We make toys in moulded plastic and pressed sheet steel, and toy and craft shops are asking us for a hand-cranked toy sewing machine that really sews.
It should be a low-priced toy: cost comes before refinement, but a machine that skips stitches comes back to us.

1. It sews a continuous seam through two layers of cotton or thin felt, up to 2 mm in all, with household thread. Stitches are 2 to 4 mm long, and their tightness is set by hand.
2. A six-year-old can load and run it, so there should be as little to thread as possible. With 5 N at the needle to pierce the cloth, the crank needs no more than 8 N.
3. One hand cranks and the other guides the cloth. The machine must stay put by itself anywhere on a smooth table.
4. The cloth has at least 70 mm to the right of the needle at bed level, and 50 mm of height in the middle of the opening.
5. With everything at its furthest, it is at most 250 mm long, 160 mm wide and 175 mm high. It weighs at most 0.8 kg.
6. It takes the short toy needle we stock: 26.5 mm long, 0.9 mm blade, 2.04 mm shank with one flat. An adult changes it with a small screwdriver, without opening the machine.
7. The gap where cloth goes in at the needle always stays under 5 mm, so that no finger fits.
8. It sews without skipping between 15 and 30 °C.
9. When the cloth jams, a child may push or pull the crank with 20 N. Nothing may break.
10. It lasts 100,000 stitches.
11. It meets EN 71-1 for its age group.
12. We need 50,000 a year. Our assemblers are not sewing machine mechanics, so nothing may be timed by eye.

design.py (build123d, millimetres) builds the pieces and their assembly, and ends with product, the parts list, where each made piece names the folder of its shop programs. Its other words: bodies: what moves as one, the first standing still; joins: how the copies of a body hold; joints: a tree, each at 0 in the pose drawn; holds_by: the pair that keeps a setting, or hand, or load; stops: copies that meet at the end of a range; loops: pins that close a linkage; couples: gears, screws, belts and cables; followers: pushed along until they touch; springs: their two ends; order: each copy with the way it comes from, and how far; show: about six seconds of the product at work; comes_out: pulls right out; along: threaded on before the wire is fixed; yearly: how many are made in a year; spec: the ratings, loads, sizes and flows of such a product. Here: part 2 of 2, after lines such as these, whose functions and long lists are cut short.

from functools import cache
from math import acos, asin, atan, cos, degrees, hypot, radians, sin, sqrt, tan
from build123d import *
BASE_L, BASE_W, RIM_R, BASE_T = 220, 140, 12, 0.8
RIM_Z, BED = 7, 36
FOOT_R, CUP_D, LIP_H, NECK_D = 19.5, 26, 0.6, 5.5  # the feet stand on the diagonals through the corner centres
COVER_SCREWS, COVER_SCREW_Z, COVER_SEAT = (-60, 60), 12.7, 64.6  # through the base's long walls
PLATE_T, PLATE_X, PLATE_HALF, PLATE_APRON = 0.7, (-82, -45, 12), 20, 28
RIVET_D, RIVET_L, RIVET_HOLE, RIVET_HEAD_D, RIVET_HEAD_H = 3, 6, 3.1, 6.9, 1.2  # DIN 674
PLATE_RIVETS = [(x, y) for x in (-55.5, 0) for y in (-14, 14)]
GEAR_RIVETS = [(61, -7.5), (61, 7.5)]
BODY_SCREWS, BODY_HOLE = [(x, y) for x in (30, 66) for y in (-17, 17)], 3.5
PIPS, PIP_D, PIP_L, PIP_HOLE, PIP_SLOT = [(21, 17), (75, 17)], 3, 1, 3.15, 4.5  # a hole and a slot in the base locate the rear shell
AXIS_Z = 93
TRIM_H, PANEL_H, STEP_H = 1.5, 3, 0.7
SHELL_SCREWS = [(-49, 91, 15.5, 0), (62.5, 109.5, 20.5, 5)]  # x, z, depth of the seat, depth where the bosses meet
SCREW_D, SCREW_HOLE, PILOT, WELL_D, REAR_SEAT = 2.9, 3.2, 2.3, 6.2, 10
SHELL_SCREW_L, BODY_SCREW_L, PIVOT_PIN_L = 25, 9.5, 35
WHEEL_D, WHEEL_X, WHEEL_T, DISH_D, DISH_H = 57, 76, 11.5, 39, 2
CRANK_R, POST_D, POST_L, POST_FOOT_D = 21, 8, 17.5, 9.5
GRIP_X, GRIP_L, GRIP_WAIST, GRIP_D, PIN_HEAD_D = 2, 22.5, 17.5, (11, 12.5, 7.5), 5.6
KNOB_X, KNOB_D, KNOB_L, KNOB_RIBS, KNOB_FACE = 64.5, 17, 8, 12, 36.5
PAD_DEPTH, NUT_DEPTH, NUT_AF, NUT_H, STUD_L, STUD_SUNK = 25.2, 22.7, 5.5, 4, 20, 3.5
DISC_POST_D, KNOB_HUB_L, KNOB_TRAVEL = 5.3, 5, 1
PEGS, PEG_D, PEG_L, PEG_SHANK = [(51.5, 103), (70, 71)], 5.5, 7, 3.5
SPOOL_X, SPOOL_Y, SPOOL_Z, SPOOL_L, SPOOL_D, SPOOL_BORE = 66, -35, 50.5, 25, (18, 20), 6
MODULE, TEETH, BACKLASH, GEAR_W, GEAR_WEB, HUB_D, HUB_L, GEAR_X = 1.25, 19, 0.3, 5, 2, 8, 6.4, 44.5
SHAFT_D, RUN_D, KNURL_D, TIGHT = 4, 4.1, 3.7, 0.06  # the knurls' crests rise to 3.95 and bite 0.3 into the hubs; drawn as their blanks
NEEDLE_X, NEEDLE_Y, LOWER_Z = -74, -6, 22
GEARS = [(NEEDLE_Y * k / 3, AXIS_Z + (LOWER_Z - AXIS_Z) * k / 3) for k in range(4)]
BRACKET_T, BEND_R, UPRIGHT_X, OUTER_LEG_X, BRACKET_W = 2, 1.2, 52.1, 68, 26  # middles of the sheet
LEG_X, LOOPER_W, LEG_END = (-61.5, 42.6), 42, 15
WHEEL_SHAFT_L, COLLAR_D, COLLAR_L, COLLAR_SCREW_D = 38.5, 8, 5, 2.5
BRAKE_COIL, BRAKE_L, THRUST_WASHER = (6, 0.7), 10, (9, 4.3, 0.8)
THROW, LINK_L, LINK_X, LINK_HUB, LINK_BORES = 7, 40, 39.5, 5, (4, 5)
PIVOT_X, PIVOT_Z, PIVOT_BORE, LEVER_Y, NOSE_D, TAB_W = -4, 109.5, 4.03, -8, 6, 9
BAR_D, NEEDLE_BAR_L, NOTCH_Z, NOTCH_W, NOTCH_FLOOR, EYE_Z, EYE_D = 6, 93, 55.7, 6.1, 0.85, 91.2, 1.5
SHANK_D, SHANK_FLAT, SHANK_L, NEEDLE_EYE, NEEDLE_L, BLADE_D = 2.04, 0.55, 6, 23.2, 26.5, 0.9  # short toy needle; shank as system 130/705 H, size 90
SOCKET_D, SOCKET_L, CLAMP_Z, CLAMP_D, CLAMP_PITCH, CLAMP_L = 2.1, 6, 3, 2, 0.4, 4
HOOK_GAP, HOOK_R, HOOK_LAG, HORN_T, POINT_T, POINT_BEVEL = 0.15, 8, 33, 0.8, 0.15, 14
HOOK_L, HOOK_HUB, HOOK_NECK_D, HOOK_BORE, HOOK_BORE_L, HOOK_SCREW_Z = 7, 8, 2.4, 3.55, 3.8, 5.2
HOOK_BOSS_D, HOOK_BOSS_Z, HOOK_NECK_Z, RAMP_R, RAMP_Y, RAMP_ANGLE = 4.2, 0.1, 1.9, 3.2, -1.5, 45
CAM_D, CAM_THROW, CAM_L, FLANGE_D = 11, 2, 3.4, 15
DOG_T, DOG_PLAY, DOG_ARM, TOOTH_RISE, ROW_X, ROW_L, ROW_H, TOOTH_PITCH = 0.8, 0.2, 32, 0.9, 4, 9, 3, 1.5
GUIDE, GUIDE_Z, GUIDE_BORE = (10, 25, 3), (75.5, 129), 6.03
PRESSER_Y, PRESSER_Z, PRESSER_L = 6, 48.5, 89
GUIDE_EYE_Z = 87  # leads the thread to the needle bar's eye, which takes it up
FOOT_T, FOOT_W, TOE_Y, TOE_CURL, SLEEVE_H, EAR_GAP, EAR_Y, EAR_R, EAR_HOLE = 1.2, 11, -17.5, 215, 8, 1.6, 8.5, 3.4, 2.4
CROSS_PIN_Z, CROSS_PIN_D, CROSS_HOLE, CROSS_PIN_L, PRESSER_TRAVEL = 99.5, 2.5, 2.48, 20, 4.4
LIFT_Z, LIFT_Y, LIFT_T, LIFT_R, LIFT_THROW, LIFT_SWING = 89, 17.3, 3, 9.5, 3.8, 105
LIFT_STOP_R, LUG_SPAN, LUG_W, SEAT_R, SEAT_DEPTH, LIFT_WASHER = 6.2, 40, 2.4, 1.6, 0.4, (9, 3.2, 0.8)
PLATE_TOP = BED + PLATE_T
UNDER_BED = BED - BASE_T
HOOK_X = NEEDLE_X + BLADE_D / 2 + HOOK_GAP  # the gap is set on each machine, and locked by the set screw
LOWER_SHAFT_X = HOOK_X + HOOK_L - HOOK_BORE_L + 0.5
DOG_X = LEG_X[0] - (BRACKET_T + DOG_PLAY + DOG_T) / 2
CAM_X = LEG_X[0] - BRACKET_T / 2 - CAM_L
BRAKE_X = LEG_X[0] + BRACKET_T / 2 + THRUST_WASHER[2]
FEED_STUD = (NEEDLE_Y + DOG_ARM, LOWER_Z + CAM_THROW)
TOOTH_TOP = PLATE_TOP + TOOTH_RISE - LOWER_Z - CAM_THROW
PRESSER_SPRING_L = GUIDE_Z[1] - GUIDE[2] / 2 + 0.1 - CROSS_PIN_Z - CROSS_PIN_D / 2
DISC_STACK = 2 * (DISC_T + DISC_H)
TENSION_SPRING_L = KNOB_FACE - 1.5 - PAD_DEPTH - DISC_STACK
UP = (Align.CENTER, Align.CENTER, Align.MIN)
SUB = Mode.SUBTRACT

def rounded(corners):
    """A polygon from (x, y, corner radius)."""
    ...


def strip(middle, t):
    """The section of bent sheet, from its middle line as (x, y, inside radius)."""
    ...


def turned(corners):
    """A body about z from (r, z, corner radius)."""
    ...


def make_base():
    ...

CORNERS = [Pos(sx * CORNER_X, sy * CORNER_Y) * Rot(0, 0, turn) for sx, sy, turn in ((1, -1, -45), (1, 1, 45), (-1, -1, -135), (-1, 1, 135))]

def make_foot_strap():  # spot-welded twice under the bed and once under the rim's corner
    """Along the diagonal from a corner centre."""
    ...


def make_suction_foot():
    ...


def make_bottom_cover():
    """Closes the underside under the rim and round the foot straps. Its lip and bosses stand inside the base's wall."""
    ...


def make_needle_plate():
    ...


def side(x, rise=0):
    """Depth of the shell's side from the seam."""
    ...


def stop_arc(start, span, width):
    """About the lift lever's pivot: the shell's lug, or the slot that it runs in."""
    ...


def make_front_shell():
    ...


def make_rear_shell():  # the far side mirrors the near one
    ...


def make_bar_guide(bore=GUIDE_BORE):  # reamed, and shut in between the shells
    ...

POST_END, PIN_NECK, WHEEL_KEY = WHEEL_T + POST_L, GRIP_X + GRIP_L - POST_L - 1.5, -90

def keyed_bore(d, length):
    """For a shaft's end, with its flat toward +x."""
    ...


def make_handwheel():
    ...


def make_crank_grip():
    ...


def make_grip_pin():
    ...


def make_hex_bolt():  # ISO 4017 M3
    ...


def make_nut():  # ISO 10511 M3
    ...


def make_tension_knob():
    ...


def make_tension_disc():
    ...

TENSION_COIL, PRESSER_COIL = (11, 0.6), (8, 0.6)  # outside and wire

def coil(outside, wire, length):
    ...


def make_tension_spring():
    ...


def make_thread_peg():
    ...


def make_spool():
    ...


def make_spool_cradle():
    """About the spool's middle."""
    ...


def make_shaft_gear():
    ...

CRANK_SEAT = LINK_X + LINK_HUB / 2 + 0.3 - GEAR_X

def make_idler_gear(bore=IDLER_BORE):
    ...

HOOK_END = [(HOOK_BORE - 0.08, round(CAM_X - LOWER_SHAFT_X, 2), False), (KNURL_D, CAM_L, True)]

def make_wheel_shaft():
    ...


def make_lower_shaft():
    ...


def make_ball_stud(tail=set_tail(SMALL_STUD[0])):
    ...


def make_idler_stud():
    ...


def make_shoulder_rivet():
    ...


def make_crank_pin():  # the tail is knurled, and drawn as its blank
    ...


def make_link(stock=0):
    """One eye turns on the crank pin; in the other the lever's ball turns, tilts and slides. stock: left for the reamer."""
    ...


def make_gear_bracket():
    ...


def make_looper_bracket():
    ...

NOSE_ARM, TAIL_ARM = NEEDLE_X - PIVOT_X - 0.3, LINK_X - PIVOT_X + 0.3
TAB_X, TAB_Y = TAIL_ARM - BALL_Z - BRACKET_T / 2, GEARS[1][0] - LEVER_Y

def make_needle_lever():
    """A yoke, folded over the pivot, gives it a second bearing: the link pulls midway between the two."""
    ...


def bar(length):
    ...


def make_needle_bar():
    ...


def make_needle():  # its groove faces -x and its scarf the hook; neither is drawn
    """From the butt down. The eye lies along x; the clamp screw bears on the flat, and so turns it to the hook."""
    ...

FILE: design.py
# ---------------------------------------------------------------- hook and feed
# The horn from point to heel: angle behind the point, inner and outer radius, and thickness
HORN = [(0, 7.4, 7.9, HORN_T), (20, 6.4, HOOK_R, HORN_T), (40, 4.6, HOOK_R, HORN_T), (70, 1.4, 7, 1), (110, 0.6, 4, 1.3), (170, 0.6, 1.8, 0.6)]
HOOK_SCREW_AT = Vector(-HOOK_HUB / 2, 0, HOOK_SCREW_Z).rotate(Axis.Z, -HOOK_LAG)
POINT_BAND, POINT_START = (HOOK_HUB / 2 + 0.8, HOOK_R + 1), -POINT_T / tan(radians(POINT_BEVEL))

def make_looper_hook(machined=True):
    """z = 0 is the face that passes the needle; the point lies on +x and leads clockwise.
    The loop slides down the half-round horn to the neck. The neck's cone draws one strand back and the hub's ramp lifts the other forward,
    so the point carries the next loop between them, and the old one slips off the low heel in time for the needle bar to draw it up."""
    hub, boss, neck = HOOK_HUB / 2, HOOK_BOSS_D / 2, HOOK_NECK_D / 2
    with BuildPart() as part:
        for angle, inner, outer, thick in HORN:
            with BuildSketch(Plane.XZ.rotated((0, 0, angle))):
                with BuildLine():
                    Spline((inner, HORN_T), ((inner + outer) / 2, HORN_T - thick), (outer, HORN_T), tangents=[(0.1, -1), (1, 0), (0.1, 1)])
                    Line((outer, HORN_T), (inner, HORN_T))
                make_face()
        loft()
        add(turned([(0, HOOK_BOSS_Z, 0), (boss, HOOK_BOSS_Z, 0.5), (boss, HORN_T, 0), (neck, HOOK_NECK_Z, 0.5), (hub, 3.5, 1), (hub, HOOK_L, 0.3), (0, HOOK_L, 0)]))
        ramp = turned([(0, HOOK_BOSS_Z, 0), (RAMP_R, HOOK_BOSS_Z, 0.5), (RAMP_R, HOOK_SCREW_Z, 0), (0, HOOK_SCREW_Z, 0)])
        add(ramp.split(Plane(Pos(0, RAMP_Y, HOOK_BOSS_Z) * Rot(RAMP_ANGLE, 0, 0))))
        with Locations((0, 0, HOOK_L - HOOK_BORE_L)):
            add(keyed_bore(HOOK_BORE, HOOK_BORE_L).rotate(Axis.Z, -HOOK_LAG), mode=SUB)
        if machined:  # the screw draws the shaft's flat onto the bore's; the point is ground from behind
            with Locations(Rot(0, 0, -HOOK_LAG) * Plane.ZY.shift_origin((0, 0, HOOK_SCREW_Z)).location):
                Cylinder(CLAMP_D / 2, HOOK_HUB, align=UP, mode=SUB)
            with BuildSketch(Plane.YZ.offset(POINT_BAND[0])):
                Polygon((POINT_START, 0), (POINT_START + 1 / tan(radians(POINT_BEVEL)), 1), (POINT_START, 1), align=None)
            extrude(amount=POINT_BAND[1] - POINT_BAND[0], mode=SUB)
    return part.part


def make_feed_eccentric():
    """The cam's end bears on the bracket's leg, and leaves the dog its play."""
    with BuildPart() as part:
        with Locations((-CAM_THROW, 0)):
            Cylinder(FLANGE_D / 2, CAM_L - DOG_T - DOG_PLAY, align=UP)
            Cylinder(CAM_D / 2, CAM_L, align=UP)
        add(keyed_bore(KNURL_D - TIGHT, CAM_L), mode=SUB)
    return part.part


def make_brake_spring():
    """Draws the eccentric against the bracket: the hook has no end play, and the friction keeps the needle where it is left."""
    return coil(*BRAKE_COIL, BRAKE_L)


BRIDGE_Z, BRIDGE_W, ROW_Y, CROSS_BAR, LANCE_GAP = TOOTH_TOP - ROW_H - DOG_T / 2, 15, 1, 1.5, 1
ROWS = (NEEDLE_X + ROW_X - DOG_X, NEEDLE_X - ROW_X - DOG_X)
ROW_ROOTS = [x + 1.5 * DOG_T for x in ROWS]
DOG_BRIDGE = [(0, 7, 0), (0, BRIDGE_Z, DOG_T), (ROW_ROOTS[1], BRIDGE_Z, 0)]
DOG = [(ROW_Y - BRIDGE_W / 2, 7, 0), (-8.5, 5, 2), (-8.5, -8.5, 6), (6, -8.5, 8), (12, -4.5, 8), (DOG_ARM + 7, -4.5, 2), (DOG_ARM + 7, 4.5, 2),
       (ROW_Y + BRIDGE_W / 2, 4.5, 1), (ROW_Y + BRIDGE_W / 2, 7, 0)]
CAM_BORE, DOG_SLOT = CAM_D + 0.2, (2 * CAM_THROW + 1, SHAFT_D + 0.2)
ROW_TEETH = [(ROW_Y - ROW_L / 2 + TOOTH_PITCH * k + dy, dz) for k in range(round(ROW_L / TOOTH_PITCH)) for dy, dz in ((0, -0.6), (1, 0), (1.2, 0))]
ROW_TEETH += [(ROW_Y + ROW_L / 2, -0.6)]


def make_feed_dog():
    """About the eccentric's centre. The near row of teeth is lanced out of the bridge; the needle passes the opening."""
    with BuildPart() as part:
        with BuildSketch(Plane.XZ.offset(-ROW_Y)):
            add(strip(DOG_BRIDGE, DOG_T))
        extrude(amount=BRIDGE_W / 2, both=True)
        with Locations(((sum(ROW_ROOTS) + CROSS_BAR) / 2, ROW_Y, BRIDGE_Z)):
            Box(2 * ROW_X - CROSS_BAR, ROW_L + 2 * LANCE_GAP, DOG_T, mode=SUB)
        with BuildSketch(Plane.XZ.offset(-ROW_Y)):
            for x in ROWS:
                add(strip([(x + 2, BRIDGE_Z, 0), (x, BRIDGE_Z, DOG_T), (x, TOOTH_TOP, 0)], DOG_T))
        extrude(amount=ROW_L / 2, both=True)
        with BuildSketch(Plane.YZ):
            Polygon(*[(y, TOOTH_TOP + dz) for y, dz in ROW_TEETH], (ROW_Y + ROW_L, TOOTH_TOP + 1), (ROW_Y - ROW_L, TOOTH_TOP + 1), align=None)
        extrude(amount=20, both=True, mode=SUB)
        with BuildSketch(Plane.YZ):
            add(rounded(DOG))
            Circle(CAM_BORE / 2, mode=SUB)
            with Locations((DOG_ARM, 0)):
                SlotCenterToCenter(*DOG_SLOT, mode=SUB)
        extrude(amount=DOG_T / 2, both=True)
    return part.part


# ---------------------------------------------------------------- presser
def make_presser_bar():
    with BuildPart() as part:
        add(bar(PRESSER_L))
        for z, d in ((CROSS_PIN_Z - PRESSER_Z, CROSS_HOLE), (GUIDE_EYE_Z, EYE_D)):
            with Locations(Plane.XZ.shift_origin((0, 0, z))):
                Cylinder(d / 2, BAR_D, mode=SUB)
    return part.part


# The foot is drawn about the bar's axis, from the sole. Its sleeve is flat in front, where the neck joins it
SLEEVE_Z, WRAP_R, WRAP_ANGLE, BLADE_Y = PRESSER_Z - PLATE_TOP, 0.8, 40, -(BAR_D + FOOT_T) / 2
EAR_X, FLANK_Y, FOOT_NECK = (EAR_GAP + FOOT_T) / 2, -BLADE_Y * tan(radians(WRAP_ANGLE / 2)), BAR_D / 2 - WRAP_R - 0.02
SLEEVE = [(EAR_X, EAR_Y + 3.5, 0), (EAR_X, FLANK_Y - (BLADE_Y + EAR_X) / tan(radians(WRAP_ANGLE)), WRAP_R), (-BLADE_Y, FLANK_Y, BAR_D / 2), (-BLADE_Y, BLADE_Y, WRAP_R)]
SLEEVE += [(-x, y, r) for x, y, r in reversed(SLEEVE)]
SOLE = [(TOE_Y, FOOT_T / 2, 0), (BLADE_Y, FOOT_T / 2, 2.5), (BLADE_Y, SLEEVE_Z, 0)]
BLADE = [(FOOT_W / 2, 0, 0), (FOOT_W / 2, SLEEVE_Z - 4, 4), (FOOT_NECK, SLEEVE_Z - 1.2, 1.5), (FOOT_NECK, SLEEVE_Z, 0)]
TOE_GAP, TOE_ROOT = 2.4, NEEDLE_Y - PRESSER_Y + 3
EAR_AT, NECK_H = (EAR_Y, SLEEVE_Z + SLEEVE_H / 2), 0.8


def make_presser_foot():
    with BuildPart() as part:
        with BuildSketch(Plane.YZ):
            add(strip(SOLE, FOOT_T))
            with BuildLine():  # the toes are rolled up
                CenterArc((TOE_Y, 2 * FOOT_T), 1.5 * FOOT_T, -90, -TOE_CURL)
            trace(line_width=FOOT_T)
        extrude(amount=FOOT_W / 2, both=True)
        with BuildSketch(Plane.XZ):
            add(rounded(BLADE + [(-x, z, r) for x, z, r in reversed(BLADE)]))
        extrude(amount=30, mode=Mode.INTERSECT)
        with BuildSketch():
            with Locations((0, TOE_ROOT - 10)):
                SlotOverall(20, TOE_GAP, rotation=90)
        extrude(amount=6, mode=SUB)
        with BuildSketch(Plane.XY.offset(SLEEVE_Z)):
            add(strip(SLEEVE, FOOT_T))
        extrude(amount=SLEEVE_H)
        fillet(part.edges().filter_by(Axis.X).group_by(Axis.Y)[-1], EAR_R)
        with Locations(Pos(EAR_GAP / 2, *EAR_AT) * Plane.ZY.location):  # a drawn neck for the thread
            Cylinder((CLAMP_D + FOOT_T) / 2, NECK_H, align=UP)
        for plane, d in ((Plane.YZ.offset(EAR_GAP / 2 - NECK_H), CLAMP_D), (Plane.ZY.offset(EAR_GAP / 2), EAR_HOLE)):
            with Locations(Pos(0, *EAR_AT) * plane.location):
                Cylinder(d / 2, BAR_D, align=UP, mode=SUB)
    return part.part


def make_presser_spring():
    return coil(*PRESSER_COIL, PRESSER_SPRING_L)


def make_lift_lever():  # an eccentric that turns past centre, with a seat that the cross pin drops into
    with BuildPart() as part:
        with BuildSketch():
            with Locations((-LIFT_THROW, 0)):
                Circle(LIFT_R)
            with PolarLocations(LIFT_THROW + LIFT_R - 0.15 - SEAT_DEPTH + SEAT_R, 1, 90 + LIFT_SWING):
                Circle(SEAT_R, mode=SUB)
            add(rounded([(-4, 0, 0), (-3, -19, 2.2), (2, -19, 2.2), (3, 0, 0)]))
            Circle(6.2 / 2, mode=SUB)
            add(stop_arc(2.3, LIFT_SWING + LUG_SPAN - 4.6, LUG_W + 0.6), mode=SUB)
        extrude(amount=LIFT_T)
    return part.part


# ---------------------------------------------------------------- bought
def screw(d, length, head_d, head_h, point, slot=0):
    with BuildPart() as part:
        add(turned([(0, head_h, 0), (head_d / 2, head_h, head_h * 0.55), (head_d / 2, 0, 0), (d / 2, 0, 0), (d / 2, point - length, 0),
                    (max(d / 2 - point, 0.3), -length, 0), (0, -length, 0)]))
        with Locations((0, 0, head_h)):
            if slot:
                Box(slot, head_d, head_h, mode=SUB)
            else:  # cross recess
                Box(0.6, head_d / 2, head_h, mode=SUB)
                Box(head_d / 2, 0.6, head_h, mode=SUB)
    return part.part


def make_set_screw(d, key):  # ISO 4026, as long as thick
    with BuildPart() as part:
        add(turned([(0, 0, 0), (d / 2, 0, 0), (d / 2, -0.88 * d, 0), (0.38 * d, -d, 0), (0, -d, 0)]))
        with BuildSketch():
            RegularPolygon(key / 2, 6, major_radius=False)
        extrude(amount=-0.4 * d, mode=SUB)
    return part.part


def make_shaft_collar():  # DIN 705 A 4
    with BuildPart() as part:
        add(coil(COLLAR_D, (COLLAR_D - SHAFT_D - 0.02) / 2, COLLAR_L))
        with Locations(Plane.ZY.shift_origin((0, 0, COLLAR_L / 2))):
            Cylinder(COLLAR_SCREW_D / 2, COLLAR_D, align=UP, mode=SUB)
    return part.part


def make_rivet(grip):  # mushroom head, as set
    head, high, r = RIVET_HEAD_D / 2, RIVET_HEAD_H, RIVET_D / 2
    end = -grip - (RIVET_L - grip) * (r / (r + 0.8)) ** 2
    crown = (head ** 2 + high ** 2) / (2 * high)
    with BuildPart() as part:
        with BuildSketch(Plane.XZ):
            with BuildLine():
                Polyline((head, 0), (r, 0), (r, -grip), (r + 0.8, -grip), (r + 0.8, end), (0, end), (0, high))
                RadiusArc((0, high), (head, 0), crown)
            make_face()
        revolve(axis=Axis.Z)
    return part.part


def make_dowel(d, length):
    with BuildPart() as part:
        Cylinder(d / 2, length, align=UP)
        chamfer(part.edges().filter_by(GeomType.CIRCLE), d / 10)
    return part.part


def make_washer(outside, bore, thick):
    return coil(outside, (outside - bore) / 2, thick)


PHASE = 54
LEAN = degrees(atan(NEEDLE_Y / (AXIS_Z - LOWER_Z)))
COUNTER_PHASE = 2 * LEAN - PHASE
TOP_PHASE = COUNTER_PHASE + 8 * 360 / TEETH
GRIP_ANGLE = TOP_PHASE - WHEEL_KEY
CRANK_AT = (GEARS[1][0] - THROW * sin(radians(PHASE)), GEARS[1][1] + THROW * cos(radians(PHASE)))
LINK_LEAN = -degrees(asin(THROW * sin(radians(PHASE)) / LINK_L))
TAIL_Z = CRANK_AT[1] + LINK_L * cos(radians(LINK_LEAN))
ROCK = degrees(asin((TAIL_Z - PIVOT_Z) / TAIL_ARM))

BALL_AT = (PIVOT_X + TAIL_ARM * cos(radians(ROCK)), GEARS[1][0], TAIL_Z)
NOSE_AT = (PIVOT_X + NOSE_ARM * cos(radians(ROCK)), LEVER_Y, PIVOT_Z + NOSE_ARM * sin(radians(ROCK)))
BAR_Z = NOSE_AT[2] - NOTCH_Z
CAM_AT = (NEEDLE_Y + CAM_THROW * sin(radians(PHASE)), LOWER_Z - CAM_THROW * cos(radians(PHASE)))
DOG_TILT = degrees(atan((FEED_STUD[1] - CAM_AT[1]) / (FEED_STUD[0] - CAM_AT[0])))
GRIP_AT = (-CRANK_R * sin(radians(GRIP_ANGLE)), AXIS_Z + CRANK_R * cos(radians(GRIP_ANGLE)))


def along_x(x, at, turn=0, way=1):
    """The piece's z along x, its x upward, then turned."""
    return Plane((x, *at), x_dir=(0, 0, 1), z_dir=(way, 0, 0)).location * Rot(0, 0, turn)


def along_y(x, y, z, turn=0, way=-1):
    """The piece's z toward the front."""
    return Plane((x, y, z), x_dir=(1, 0, 0), z_dir=(0, way, 0)).location * Rot(0, 0, turn)


if __name__ == "__main__":
    strap, foot, guide, disc, peg = make_foot_strap(), make_suction_foot(), make_bar_guide(), make_tension_disc(), make_thread_peg()
    shaft_gear, idler_gear, idler_stud = make_shaft_gear(), make_idler_gear(), make_idler_stud()
    plate_rivet, bracket_rivet = make_rivet(PLATE_T + BASE_T + BRACKET_T), make_rivet(BASE_T + BRACKET_T)

    shell_screw, body_screw = screw(SCREW_D, SHELL_SCREW_L, 5.6, 1.8, 2.3, 0.8), screw(SCREW_D, BODY_SCREW_L, 5.5, 2.4, 2.3)
    clamp_screw = screw(CLAMP_D, CLAMP_L, 4, 1.3, 0.25, 0.5)
    lever = Pos(PIVOT_X, LEVER_Y, PIVOT_Z) * Rot(0, -ROCK, 0)
    hook, collar = along_x(HOOK_X, GEARS[3], PHASE), along_x(BRAKE_X + BRAKE_L, GEARS[3])
    assembly = Compound(children=[
        Location() * make_base(),  # Base-1
        *[corner * strap for corner in CORNERS],  # Foot strap
        *[corner * Pos(FOOT_R, 0) * foot for corner in CORNERS],  # Suction foot
        Location() * make_bottom_cover(),  # Bottom cover-1
        *[along_y(x, way * COVER_SEAT, COVER_SCREW_Z, way=way) * body_screw for way in (-1, 1) for x in COVER_SCREWS],  # Cover screw
        Pos(0, 0, BED) * make_needle_plate(),  # Needle plate-1
        Location() * make_looper_bracket(),  # Looper bracket-1
        Location() * make_gear_bracket(),  # Gear bracket-1
        *[Pos(x, y, PLATE_TOP) * plate_rivet for x, y in PLATE_RIVETS],  # Plate rivet
        *[Pos(x, y, UNDER_BED) * Rot(180, 0, 0) * bracket_rivet for x, y in GEAR_RIVETS],  # Bracket rivet
        Location() * make_front_shell(),  # Front shell-1
        Location() * make_rear_shell(),  # Rear shell-1
        *[along_y(x, -seat, z, -10) * shell_screw for x, z, seat, _ in SHELL_SCREWS],  # Shell screw
        *[Pos(x, y, UNDER_BED - BRACKET_T * (x < LEG_X[1])) * Rot(180, 0, 0) * body_screw for x, y in BODY_SCREWS],  # Body screw
        along_x(WHEEL_X, GEARS[0], GRIP_ANGLE) * make_handwheel(),  # Handwheel-1
        along_x(WHEEL_X + WHEEL_T + GRIP_X, GRIP_AT) * make_crank_grip(),  # Crank grip-1
        along_x(WHEEL_X + POST_END, GRIP_AT) * make_grip_pin(),  # Grip pin-1
        along_x(GEAR_X, GEARS[0], TOP_PHASE) * make_wheel_shaft(),  # Wheel shaft-1
        along_x(GEAR_X, GEARS[0], TOP_PHASE) * shaft_gear,  # Shaft gear-1
        along_x(GEAR_X, GEARS[1], PHASE) * idler_gear,  # Idler gear-1
        along_x(GEAR_X, GEARS[2], COUNTER_PHASE) * idler_gear,  # Idler gear-2
        along_x(GEAR_X, GEARS[3], PHASE) * shaft_gear,  # Shaft gear-2
        *[along_x(UPRIGHT_X - BRACKET_T / 2, at, way=-1) * idler_stud for at in GEARS[1:3]],  # Idler stud
        along_x(GEAR_X + CRANK_SEAT, CRANK_AT, way=-1) * make_crank_pin(),  # Crank pin-1
        along_x(LINK_X, CRANK_AT, LINK_LEAN) * make_link(),  # Link-1
        lever * make_needle_lever(),  # Needle lever-1
        lever * along_x(TAB_X + BRACKET_T / 2, (TAB_Y, 0)) * make_ball_stud(),  # Ball stud-1
        along_y(PIVOT_X, PIVOT_PIN_L / 2, PIVOT_Z) * make_dowel(SHAFT_D, PIVOT_PIN_L),  # Pivot pin-1
        *[Pos(NEEDLE_X, 0, z) * guide for z in GUIDE_Z],  # Bar guide
        Pos(NEEDLE_X, NEEDLE_Y, BAR_Z) * make_needle_bar(),  # Needle bar-1
        Pos(NEEDLE_X, NEEDLE_Y, BAR_Z + SOCKET_L) * make_needle(),  # Needle-1
        along_x(NEEDLE_X + SHANK_FLAT + CLAMP_L, (NEEDLE_Y, BAR_Z + CLAMP_Z), 90) * clamp_screw,  # Clamp screw-1
        along_x(LOWER_SHAFT_X, GEARS[3], PHASE) * make_lower_shaft(),  # Lower shaft-1
        along_x(BRAKE_X, GEARS[3], way=-1) * make_washer(*THRUST_WASHER),  # Thrust washer-1
        along_x(BRAKE_X, GEARS[3]) * make_brake_spring(),  # Brake spring-1
        collar * make_shaft_collar(),  # Shaft collar-1
        collar * along_x(-SHAFT_D / 2 - COLLAR_SCREW_D, (0, COLLAR_L / 2), way=-1) * make_set_screw(COLLAR_SCREW_D, 1.3),  # Collar screw-1
        hook * Rot(0, 0, HOOK_LAG) * make_looper_hook(),  # Looper hook-1
        hook * along_x(-HOOK_END[0][0] / 2 - CLAMP_D, (0, HOOK_SCREW_Z), way=-1) * make_set_screw(CLAMP_D, 0.9),  # Set screw-1
        along_x(CAM_X, GEARS[3], PHASE) * make_feed_eccentric(),  # Feed eccentric-1
        Pos(DOG_X, *CAM_AT) * Rot(DOG_TILT, 0, 0) * make_feed_dog(),  # Feed dog-1
        along_x(LEG_X[0] - BRACKET_T / 2, FEED_STUD, way=-1) * make_shoulder_rivet(),  # Shoulder rivet-1
        Pos(NEEDLE_X, PRESSER_Y, PRESSER_Z) * make_presser_bar(),  # Presser bar-1
        Pos(NEEDLE_X, PRESSER_Y, PLATE_TOP) * make_presser_foot(),  # Presser foot-1
        along_x(NEEDLE_X - EAR_GAP / 2 - FOOT_T, (PRESSER_Y + EAR_Y, PRESSER_Z + SLEEVE_H / 2), way=-1) * clamp_screw,  # Clamp screw-2
        along_y(NEEDLE_X, PRESSER_Y - 5, CROSS_PIN_Z, way=1) * make_dowel(CROSS_PIN_D, CROSS_PIN_L),  # Cross pin-1
        Pos(NEEDLE_X, PRESSER_Y, CROSS_PIN_Z + CROSS_PIN_D / 2) * make_presser_spring(),  # Presser spring-1
        along_y(NEEDLE_X, LIFT_Y + LIFT_T + 0.15, LIFT_Z) * make_lift_lever(),  # Lift lever-1
        along_y(NEEDLE_X, LIFT_Y + LIFT_T + 0.3, LIFT_Z, way=1) * make_washer(*LIFT_WASHER),  # Washer-1
        along_y(NEEDLE_X, LIFT_Y + LIFT_T + 0.3 + LIFT_WASHER[2], LIFT_Z, way=1) * body_screw,  # Lever screw-1
        along_y(KNOB_X, KNOB_L - KNOB_FACE, AXIS_Z) * make_tension_knob(),  # Tension knob-1
        along_y(KNOB_X, STUD_SUNK - KNOB_FACE, AXIS_Z) * make_hex_bolt(),  # Tension stud-1
        along_y(KNOB_X, -NUT_DEPTH, AXIS_Z, way=1) * make_nut(),  # Tension nut-1
        along_y(KNOB_X, -PAD_DEPTH, AXIS_Z) * disc,  # Tension disc-1
        along_y(KNOB_X, -PAD_DEPTH - DISC_STACK, AXIS_Z, way=1) * disc,  # Tension disc-2
        along_y(KNOB_X, -PAD_DEPTH - DISC_STACK, AXIS_Z) * make_tension_spring(),  # Tension spring-1
        *[along_y(x, -side(x + PEG_D / 2, PANEL_H), z, turn) * peg for (x, z), turn in zip(PEGS, (-20, 80))],  # Thread peg
        Pos(SPOOL_X, SPOOL_Y, SPOOL_Z) * make_spool_cradle(),  # Spool cradle-1
        along_x(SPOOL_X, (SPOOL_Y, SPOOL_Z)) * make_spool(),  # Spool-1
    ])

CREAM, IVORY, BLACK, WHITE, STEEL = "#c4bd94 plastic", "#f1e6b8 plastic", "black plastic", "white plastic", "zinc steel"
MADE = {
    "Base": ("steel DC01", "#c4c09a paint"), "Foot strap": ("steel DC01", "#c4c09a paint"), "Suction foot": ("rubber NR", "#c22f3c rubber"), "Bottom cover": ("ABS", CREAM),
    "Needle plate": ("steel DC01", "blackened steel"), "Front shell": ("ABS", CREAM), "Rear shell": ("ABS", CREAM),
    "Handwheel": ("ABS", IVORY), "Crank grip": ("acetal (POM)", BLACK), "Grip pin": ("ABS", IVORY),
    "Tension knob": ("ABS", IVORY), "Tension disc": ("steel DC01", "nickel"), "Tension spring": ("spring steel", "steel"),
    "Thread peg": ("ABS", IVORY), "Spool cradle": ("ABS", IVORY), "Spool": ("PS", BLACK),
    "Gear bracket": ("steel DC01", STEEL), "Looper bracket": ("steel DC01", STEEL),
    "Wheel shaft": ("steel C45", "steel"), "Lower shaft": ("steel C45", "steel"), "Brake spring": ("spring steel", "steel"),
    "Shaft gear": ("PA6", WHITE), "Idler gear": ("acetal (POM)", WHITE), "Idler stud": ("cold-heading steel C10C", STEEL),
    "Crank pin": ("cold-heading steel C10C", STEEL), "Shoulder rivet": ("cold-heading steel C10C", STEEL), "Link": ("acetal (POM)", WHITE),
    "Needle lever": ("steel DC01", "blackened steel"), "Ball stud": ("cold-heading steel C10C", STEEL),
    "Needle bar": ("steel C45", "nickel"), "Bar guide": ("acetal (POM)", WHITE),
    "Looper hook": ("stainless steel 316", "polished steel"), "Feed eccentric": ("acetal (POM)", WHITE), "Feed dog": ("steel DC01", "blackened steel"),
    "Presser bar": ("steel C45", "nickel"), "Presser foot": ("steel DC01", "nickel"), "Presser spring": ("spring steel", "steel"),
    "Lift lever": ("acetal (POM)", IVORY),
}
pieces = {name: {"folder": name.lower().replace(" ", "_"), "material": material, "finish": finish} for name, (material, finish) in MADE.items()}
pieces["Idler stud"]["set"] = pieces["Shoulder rivet"]["set"] = pieces["Ball stud"]["set"] = True
thread = lambda d, pitch, length: [{"male": True, "d": d, "pitch": pitch, "from": [0, 0, 0], "to": [0, 0, -length]}]
pieces["Needle bar"]["threads"] = [{"male": False, "d": CLAMP_D, "pitch": CLAMP_PITCH, "from": [-BAR_D / 2, 0, CLAMP_Z], "to": [BAR_D / 2, 0, CLAMP_Z]}]
pieces["Presser foot"]["threads"] = [{"male": False, "d": CLAMP_D, "pitch": CLAMP_PITCH, "from": [EAR_GAP / 2 - NECK_H, *EAR_AT], "to": [EAR_GAP / 2 + FOOT_T, *EAR_AT]}]
pieces["Looper hook"]["threads"] = [{"male": False, "d": CLAMP_D, "pitch": CLAMP_PITCH, "from": list(HOOK_SCREW_AT), "to": [0, 0, HOOK_SCREW_Z]}]
pieces |= {
    "Shell screw": {"bought": "slotted pan head tapping screw ISO 1481 ST2.9x25", "material": "steel", "finish": STEEL, "threads": thread(SCREW_D, -1.1, SHELL_SCREW_L)},
    "Clamp screw": {"bought": "slotted pan head screw ISO 1580 M2x4", "material": "steel", "finish": "nickel", "threads": thread(CLAMP_D, CLAMP_PITCH, CLAMP_L)},
    "Needle": {"bought": "toy sewing machine needle, flat shank, size 90, 26.5 long", "material": "steel", "finish": "nickel"},
    "Body screw": {"bought": "TAPPING 2.9x9.5"}, "Cover screw": {"bought": "TAPPING 2.9x9.5"}, "Lever screw": {"bought": "TAPPING 2.9x9.5"}, "Thrust washer": {"bought": "NYLON M4"},
    "Washer": {"bought": "large washer ISO 7093 M3", "material": "steel", "finish": STEEL},
    "Plate rivet": {"bought": "mushroom head rivet DIN 674 3x6", "material": "steel", "finish": "nickel", "set": True},
    "Bracket rivet": {"bought": "mushroom head rivet DIN 674 3x6", "material": "steel", "finish": "nickel", "set": True},
    "Shaft collar": {"bought": "shaft collar DIN 705 A 4", "material": "steel", "finish": STEEL, "threads": [
        {"male": False, "d": COLLAR_SCREW_D, "pitch": 0.45, "from": [-COLLAR_D / 2, 0, COLLAR_L / 2], "to": [-SHAFT_D / 2, 0, COLLAR_L / 2]}]},
    "Set screw": {"bought": "ISO4026 M2x2"}, "Collar screw": {"bought": "ISO4026 M2.5x2.5"},  # both with thread lock
    "Pivot pin": {"bought": "ISO2338 4x35"}, "Cross pin": {"bought": "ISO2338 2.5x20"},
    "Tension stud": {"bought": "ISO4017 M3x20"}, "Tension nut": {"bought": "ISO10511 M3"},
}

X, Y, Z = [1, 0, 0], [0, 1, 0], [0, 0, 1]
LEFT, FRONT, DOWN = [-1, 0, 0], [0, -1, 0], [0, 0, -1]
ALONG_LEVER = [cos(radians(ROCK)), 0, sin(radians(ROCK))]
copies = lambda name, count: [f"{name}-{k + 1}" for k in range(count)]
hinge = lambda name, on, at, axis, **more: {"name": name, "type": "hinge", "on": on, "moves": name, "at": list(at), "axis": axis, **more}
put = lambda names, way=None, travel=30: {"put": names if isinstance(names, list) else [names]} | ({"from": way, "travel": travel} if way else {})

product = {
    "name": "hand-cranked toy sewing machine",
    "yearly": 50000,
    "pieces": pieces,
    "bodies": {
        "frame": ["Base-1"],
        "crank": ["Handwheel-1", "Grip pin-1", "Wheel shaft-1", "Shaft gear-1"],
        "grip": ["Crank grip-1"],
        "crank gear": ["Idler gear-1", "Crank pin-1"],
        "idler": ["Idler gear-2"],
        "looper": ["Lower shaft-1", "Shaft gear-2", "Feed eccentric-1", "Looper hook-1", "Set screw-1", "Shaft collar-1", "Collar screw-1"],
        "link": ["Link-1"],
        "lever": ["Needle lever-1", "Ball stud-1"],
        "needle": ["Needle bar-1", "Needle-1", "Clamp screw-1"],
        "feed": ["Feed dog-1"],
        "presser": ["Presser bar-1", "Presser foot-1", "Clamp screw-2", "Cross pin-1"],
        "lift": ["Lift lever-1"],
        "tension": ["Tension knob-1", "Tension stud-1"],
        "spool": ["Spool-1"],
    },
    "joins": [
        *[[strap, "Base-1", "weld"] for strap in copies("Foot strap", 4)],
        *[[foot, strap, "snap"] for foot, strap in zip(copies("Suction foot", 4), copies("Foot strap", 4))],
        *[[stud, "Gear bracket-1", "stake"] for stud in copies("Idler stud", 2)],
        ["Ball stud-1", "Needle lever-1", "stake"], ["Shoulder rivet-1", "Looper bracket-1", "stake"],
        ["Handwheel-1", "Wheel shaft-1", "press"], ["Shaft gear-1", "Wheel shaft-1", "press"], ["Grip pin-1", "Handwheel-1", "glue"],
        ["Shaft gear-2", "Lower shaft-1", "press"], ["Feed eccentric-1", "Lower shaft-1", "press"], ["Crank pin-1", "Idler gear-1", "press"],
        ["Cross pin-1", "Presser bar-1", "press"], ["Presser foot-1", "Presser bar-1", "clamp"],
        ["Spool-1", "Spool cradle-1", "snap"], ["Tension knob-1", "Tension stud-1", "overmould"],
        *[[piece, "Front shell-1", "glue"] for piece in copies("Thread peg", 2) + ["Spool cradle-1", "Tension nut-1"]],
    ],
    "joints": [
        hinge("crank", "frame", (WHEEL_X, *GEARS[0]), X),
        hinge("grip", "crank", (WHEEL_X + POST_END, *GRIP_AT), X),
        hinge("crank gear", "frame", (GEAR_X, *GEARS[1]), X),
        hinge("idler", "frame", (GEAR_X, *GEARS[2]), X),
        hinge("looper", "frame", (GEAR_X, *GEARS[3]), X, holds_by=["Feed eccentric-1", "Looper bracket-1"]),
        hinge("link", "crank gear", (LINK_X, *CRANK_AT), X),
        hinge("lever", "frame", (PIVOT_X, LEVER_Y, PIVOT_Z), Y),
        {"name": "needle", "type": "slide", "on": "frame", "moves": "needle", "at": [NEEDLE_X, NEEDLE_Y, NOSE_AT[2]], "axis": Z},
        hinge("feed", "looper", (DOG_X, *CAM_AT), X),
        {"name": "presser", "type": "slide", "on": "frame", "moves": "presser", "at": [NEEDLE_X, PRESSER_Y, CROSS_PIN_Z], "axis": Z, "range": [0, PRESSER_TRAVEL]},
        hinge("lift", "frame", (NEEDLE_X, LIFT_Y + LIFT_T / 2, LIFT_Z), Y, range=[0, LIFT_SWING], holds_by=["Lift lever-1", "Cross pin-1"]),
        {"name": "tension", "type": "screw", "on": "frame", "moves": "tension", "at": [KNOB_X, -PAD_DEPTH, AXIS_Z], "axis": Y, "pitch": 0.5,
         "range": [-720 * (STUD_L + STUD_SUNK + NUT_DEPTH - KNOB_FACE), 720 * KNOB_TRAVEL], "comes_out": True, "holds_by": ["Tension stud-1", "Tension nut-1"]},
        hinge("spool", "frame", (SPOOL_X, SPOOL_Y, SPOOL_Z), X),
    ],
    "stops": [
        {"joint": "lift", "at": 0, "between": ["Lift lever-1", "Rear shell-1"]},
        {"joint": "lift", "at": LIFT_SWING, "between": ["Lift lever-1", "Rear shell-1"]},
        {"joint": "presser", "at": 0, "between": ["Presser foot-1", "Needle plate-1"]},
        {"joint": "presser", "at": PRESSER_TRAVEL, "between": ["Cross pin-1", "Rear shell-1"]},
        {"joint": "tension", "at": 720 * KNOB_TRAVEL, "between": ["Tension knob-1", "Front shell-1"]},
    ],

    "couples": [
        {"follows": "crank gear", "drive": "crank", "ratio": -1, "between": ["Idler gear-1", "Shaft gear-1"]},
        {"follows": "idler", "drive": "crank gear", "ratio": -1, "between": ["Idler gear-2", "Idler gear-1"]},
        {"follows": "looper", "drive": "idler", "ratio": -1, "between": ["Shaft gear-2", "Idler gear-2"]},
    ],
    "loops": [
        # the centre of the lever's ball runs along the axis of the link's eye
        {"between": ["link", "lever"], "type": "slot", "at": list(BALL_AT), "axis": Y, "along": X},
        {"between": ["needle", "lever"], "type": "slot", "at": list(NOSE_AT), "axis": Y, "along": X},
        {"between": ["feed", "frame"], "type": "slot", "at": [DOG_X, *FEED_STUD], "axis": X, "along": [0, cos(radians(DOG_TILT)), sin(radians(DOG_TILT))]},
    ],
    # the foot rides on the feed teeth or, when lifted, the cross pin on the lever: whichever holds the bar higher
    "followers": [{"joint": "presser", "between": ["Presser foot-1", "Feed dog-1"], "toward": -1},
                  {"joint": "presser", "between": ["Cross pin-1", "Lift lever-1"], "toward": -1}],
    "springs": [
        {"copy": "Brake spring-1", "from": ["frame", [BRAKE_X, *GEARS[3]]], "to": ["looper", [BRAKE_X + BRAKE_L, *GEARS[3]]]},
        {"copy": "Presser spring-1", "from": ["presser", [NEEDLE_X, PRESSER_Y, CROSS_PIN_Z + CROSS_PIN_D / 2]],
         "to": ["frame", [NEEDLE_X, PRESSER_Y, CROSS_PIN_Z + CROSS_PIN_D / 2 + PRESSER_SPRING_L]]},
        # it presses on the outer disc, and goes slack before the stud leaves the nut
        {"copy": "Tension spring-1", "from": ["frame", [KNOB_X, -PAD_DEPTH - DISC_STACK, AXIS_Z]],
         "to": ["tension", [KNOB_X, -PAD_DEPTH - DISC_STACK - TENSION_SPRING_L, AXIS_Z]]},
    ],

    "order": [
        put("Base-1"), put(copies("Foot strap", 4), DOWN, 40), put("Needle plate-1", Z),
        {"group": "looper", "steps": [
            put("Looper bracket-1"), put("Feed dog-1", LEFT), put("Shoulder rivet-1", LEFT), put("Thrust washer-1", DOWN), put("Brake spring-1", DOWN),
            put("Shaft collar-1", DOWN), put("Lower shaft-1", X, 130), put("Feed eccentric-1", LEFT), put("Shaft gear-2", X), put("Collar screw-1", DOWN)]},
        put("@looper", DOWN, 50), put(copies("Plate rivet", 4), Z),
        # the shaft is pressed into the loose wheel, and the top gear onto the shaft with the wheel's dish on the anvil
        {"group": "wheel", "steps": [put("Handwheel-1"), put("Wheel shaft-1", LEFT), put("Crank grip-1", X), put("Grip pin-1", X)]},
        {"group": "gears", "steps": [
            put("Gear bracket-1"), put("Idler gear-1", LEFT), put("Idler gear-2", LEFT), put(copies("Idler stud", 2), LEFT),
            put("@wheel", X, 40), put("Shaft gear-1", LEFT), put("Link-1", LEFT), put("Crank pin-1", LEFT)]},
        put("@gears", [0, -sin(radians(LEAN)), cos(radians(LEAN))]), put(copies("Bracket rivet", 2), DOWN, 40),
        {"group": "bars", "steps": [
            put("Presser bar-1"), put("Cross pin-1", Y), put("Presser spring-1", Z, 40), put("Bar guide-2", Z), put("Bar guide-1", DOWN, 35),
            put("Needle bar-1", Z, 90), put("Presser foot-1", DOWN), put("Clamp screw-2", LEFT)]},
        {"group": "rear", "steps": [
            put("Rear shell-1"), put("@bars", FRONT, 40), put("Lift lever-1", Y), put("Washer-1", Y), put("Lever screw-1", Y)]},
        {"put": ["@rear"], "path": [[0, 0, PIP_L + 0.1], [0, 90, 0]]}, put(["Body screw-2", "Body screw-4"], DOWN, 45),
        {"group": "lever", "steps": [put("Needle lever-1"), put("Ball stud-1", ALONG_LEVER)]},
        {"put": ["@lever"], "path": [[-5.5, 0, 0], [0, -40, 0]]}, put("Pivot pin-1", FRONT, 50),
        # the knob is moulded over the stud's head, not pushed onto it, and the group is later screwed into the nut
        {"group": "knob", "steps": [put("Tension stud-1"), put("Tension knob-1", FRONT), put("Tension spring-1", Y), put("Tension disc-2", Y), put("Tension disc-1", Y)]},
        {"group": "front", "steps": [
            put("Front shell-1"), put("Tension nut-1", Y), put(copies("Thread peg", 2), FRONT), put("Spool cradle-1", FRONT), put("@knob", FRONT)]},
        put("@front", FRONT, 80), put(copies("Shell screw", 2), FRONT, 40), put(["Body screw-1", "Body screw-3"], DOWN, 45),
        put("Needle-1", DOWN, 65), put("Clamp screw-1", X, 10),
        {"put": ["Looper hook-1"], "path": [[-4, 0, 0], [0, 0, -35]]},
        put("Set screw-1", [0, sin(radians(PHASE)), -cos(radians(PHASE))], 10),
        put("Spool-1", [0, -1, 0]), put("Bottom cover-1", DOWN), put(copies("Cover screw", 2), FRONT), put(["Cover screw-3", "Cover screw-4"], Y),
        put(copies("Suction foot", 4), DOWN),
    ],
    "show": [
        {"move": {"lift": LIFT_SWING}, "seconds": 0.7}, {"move": {"lift": 0, "tension": 360}, "seconds": 0.8},
        {"move": {"crank": 1440, "spool": 300}, "seconds": 4.5, "steady": True},
    ],
    "spec": {"size": [None, BASE_W, 145], "grams": 760, "use": "toy",
             "work": [{"drive": "crank", "by": "finger", "out": "needle", "travel": 22, "newtons": 5}]},
}
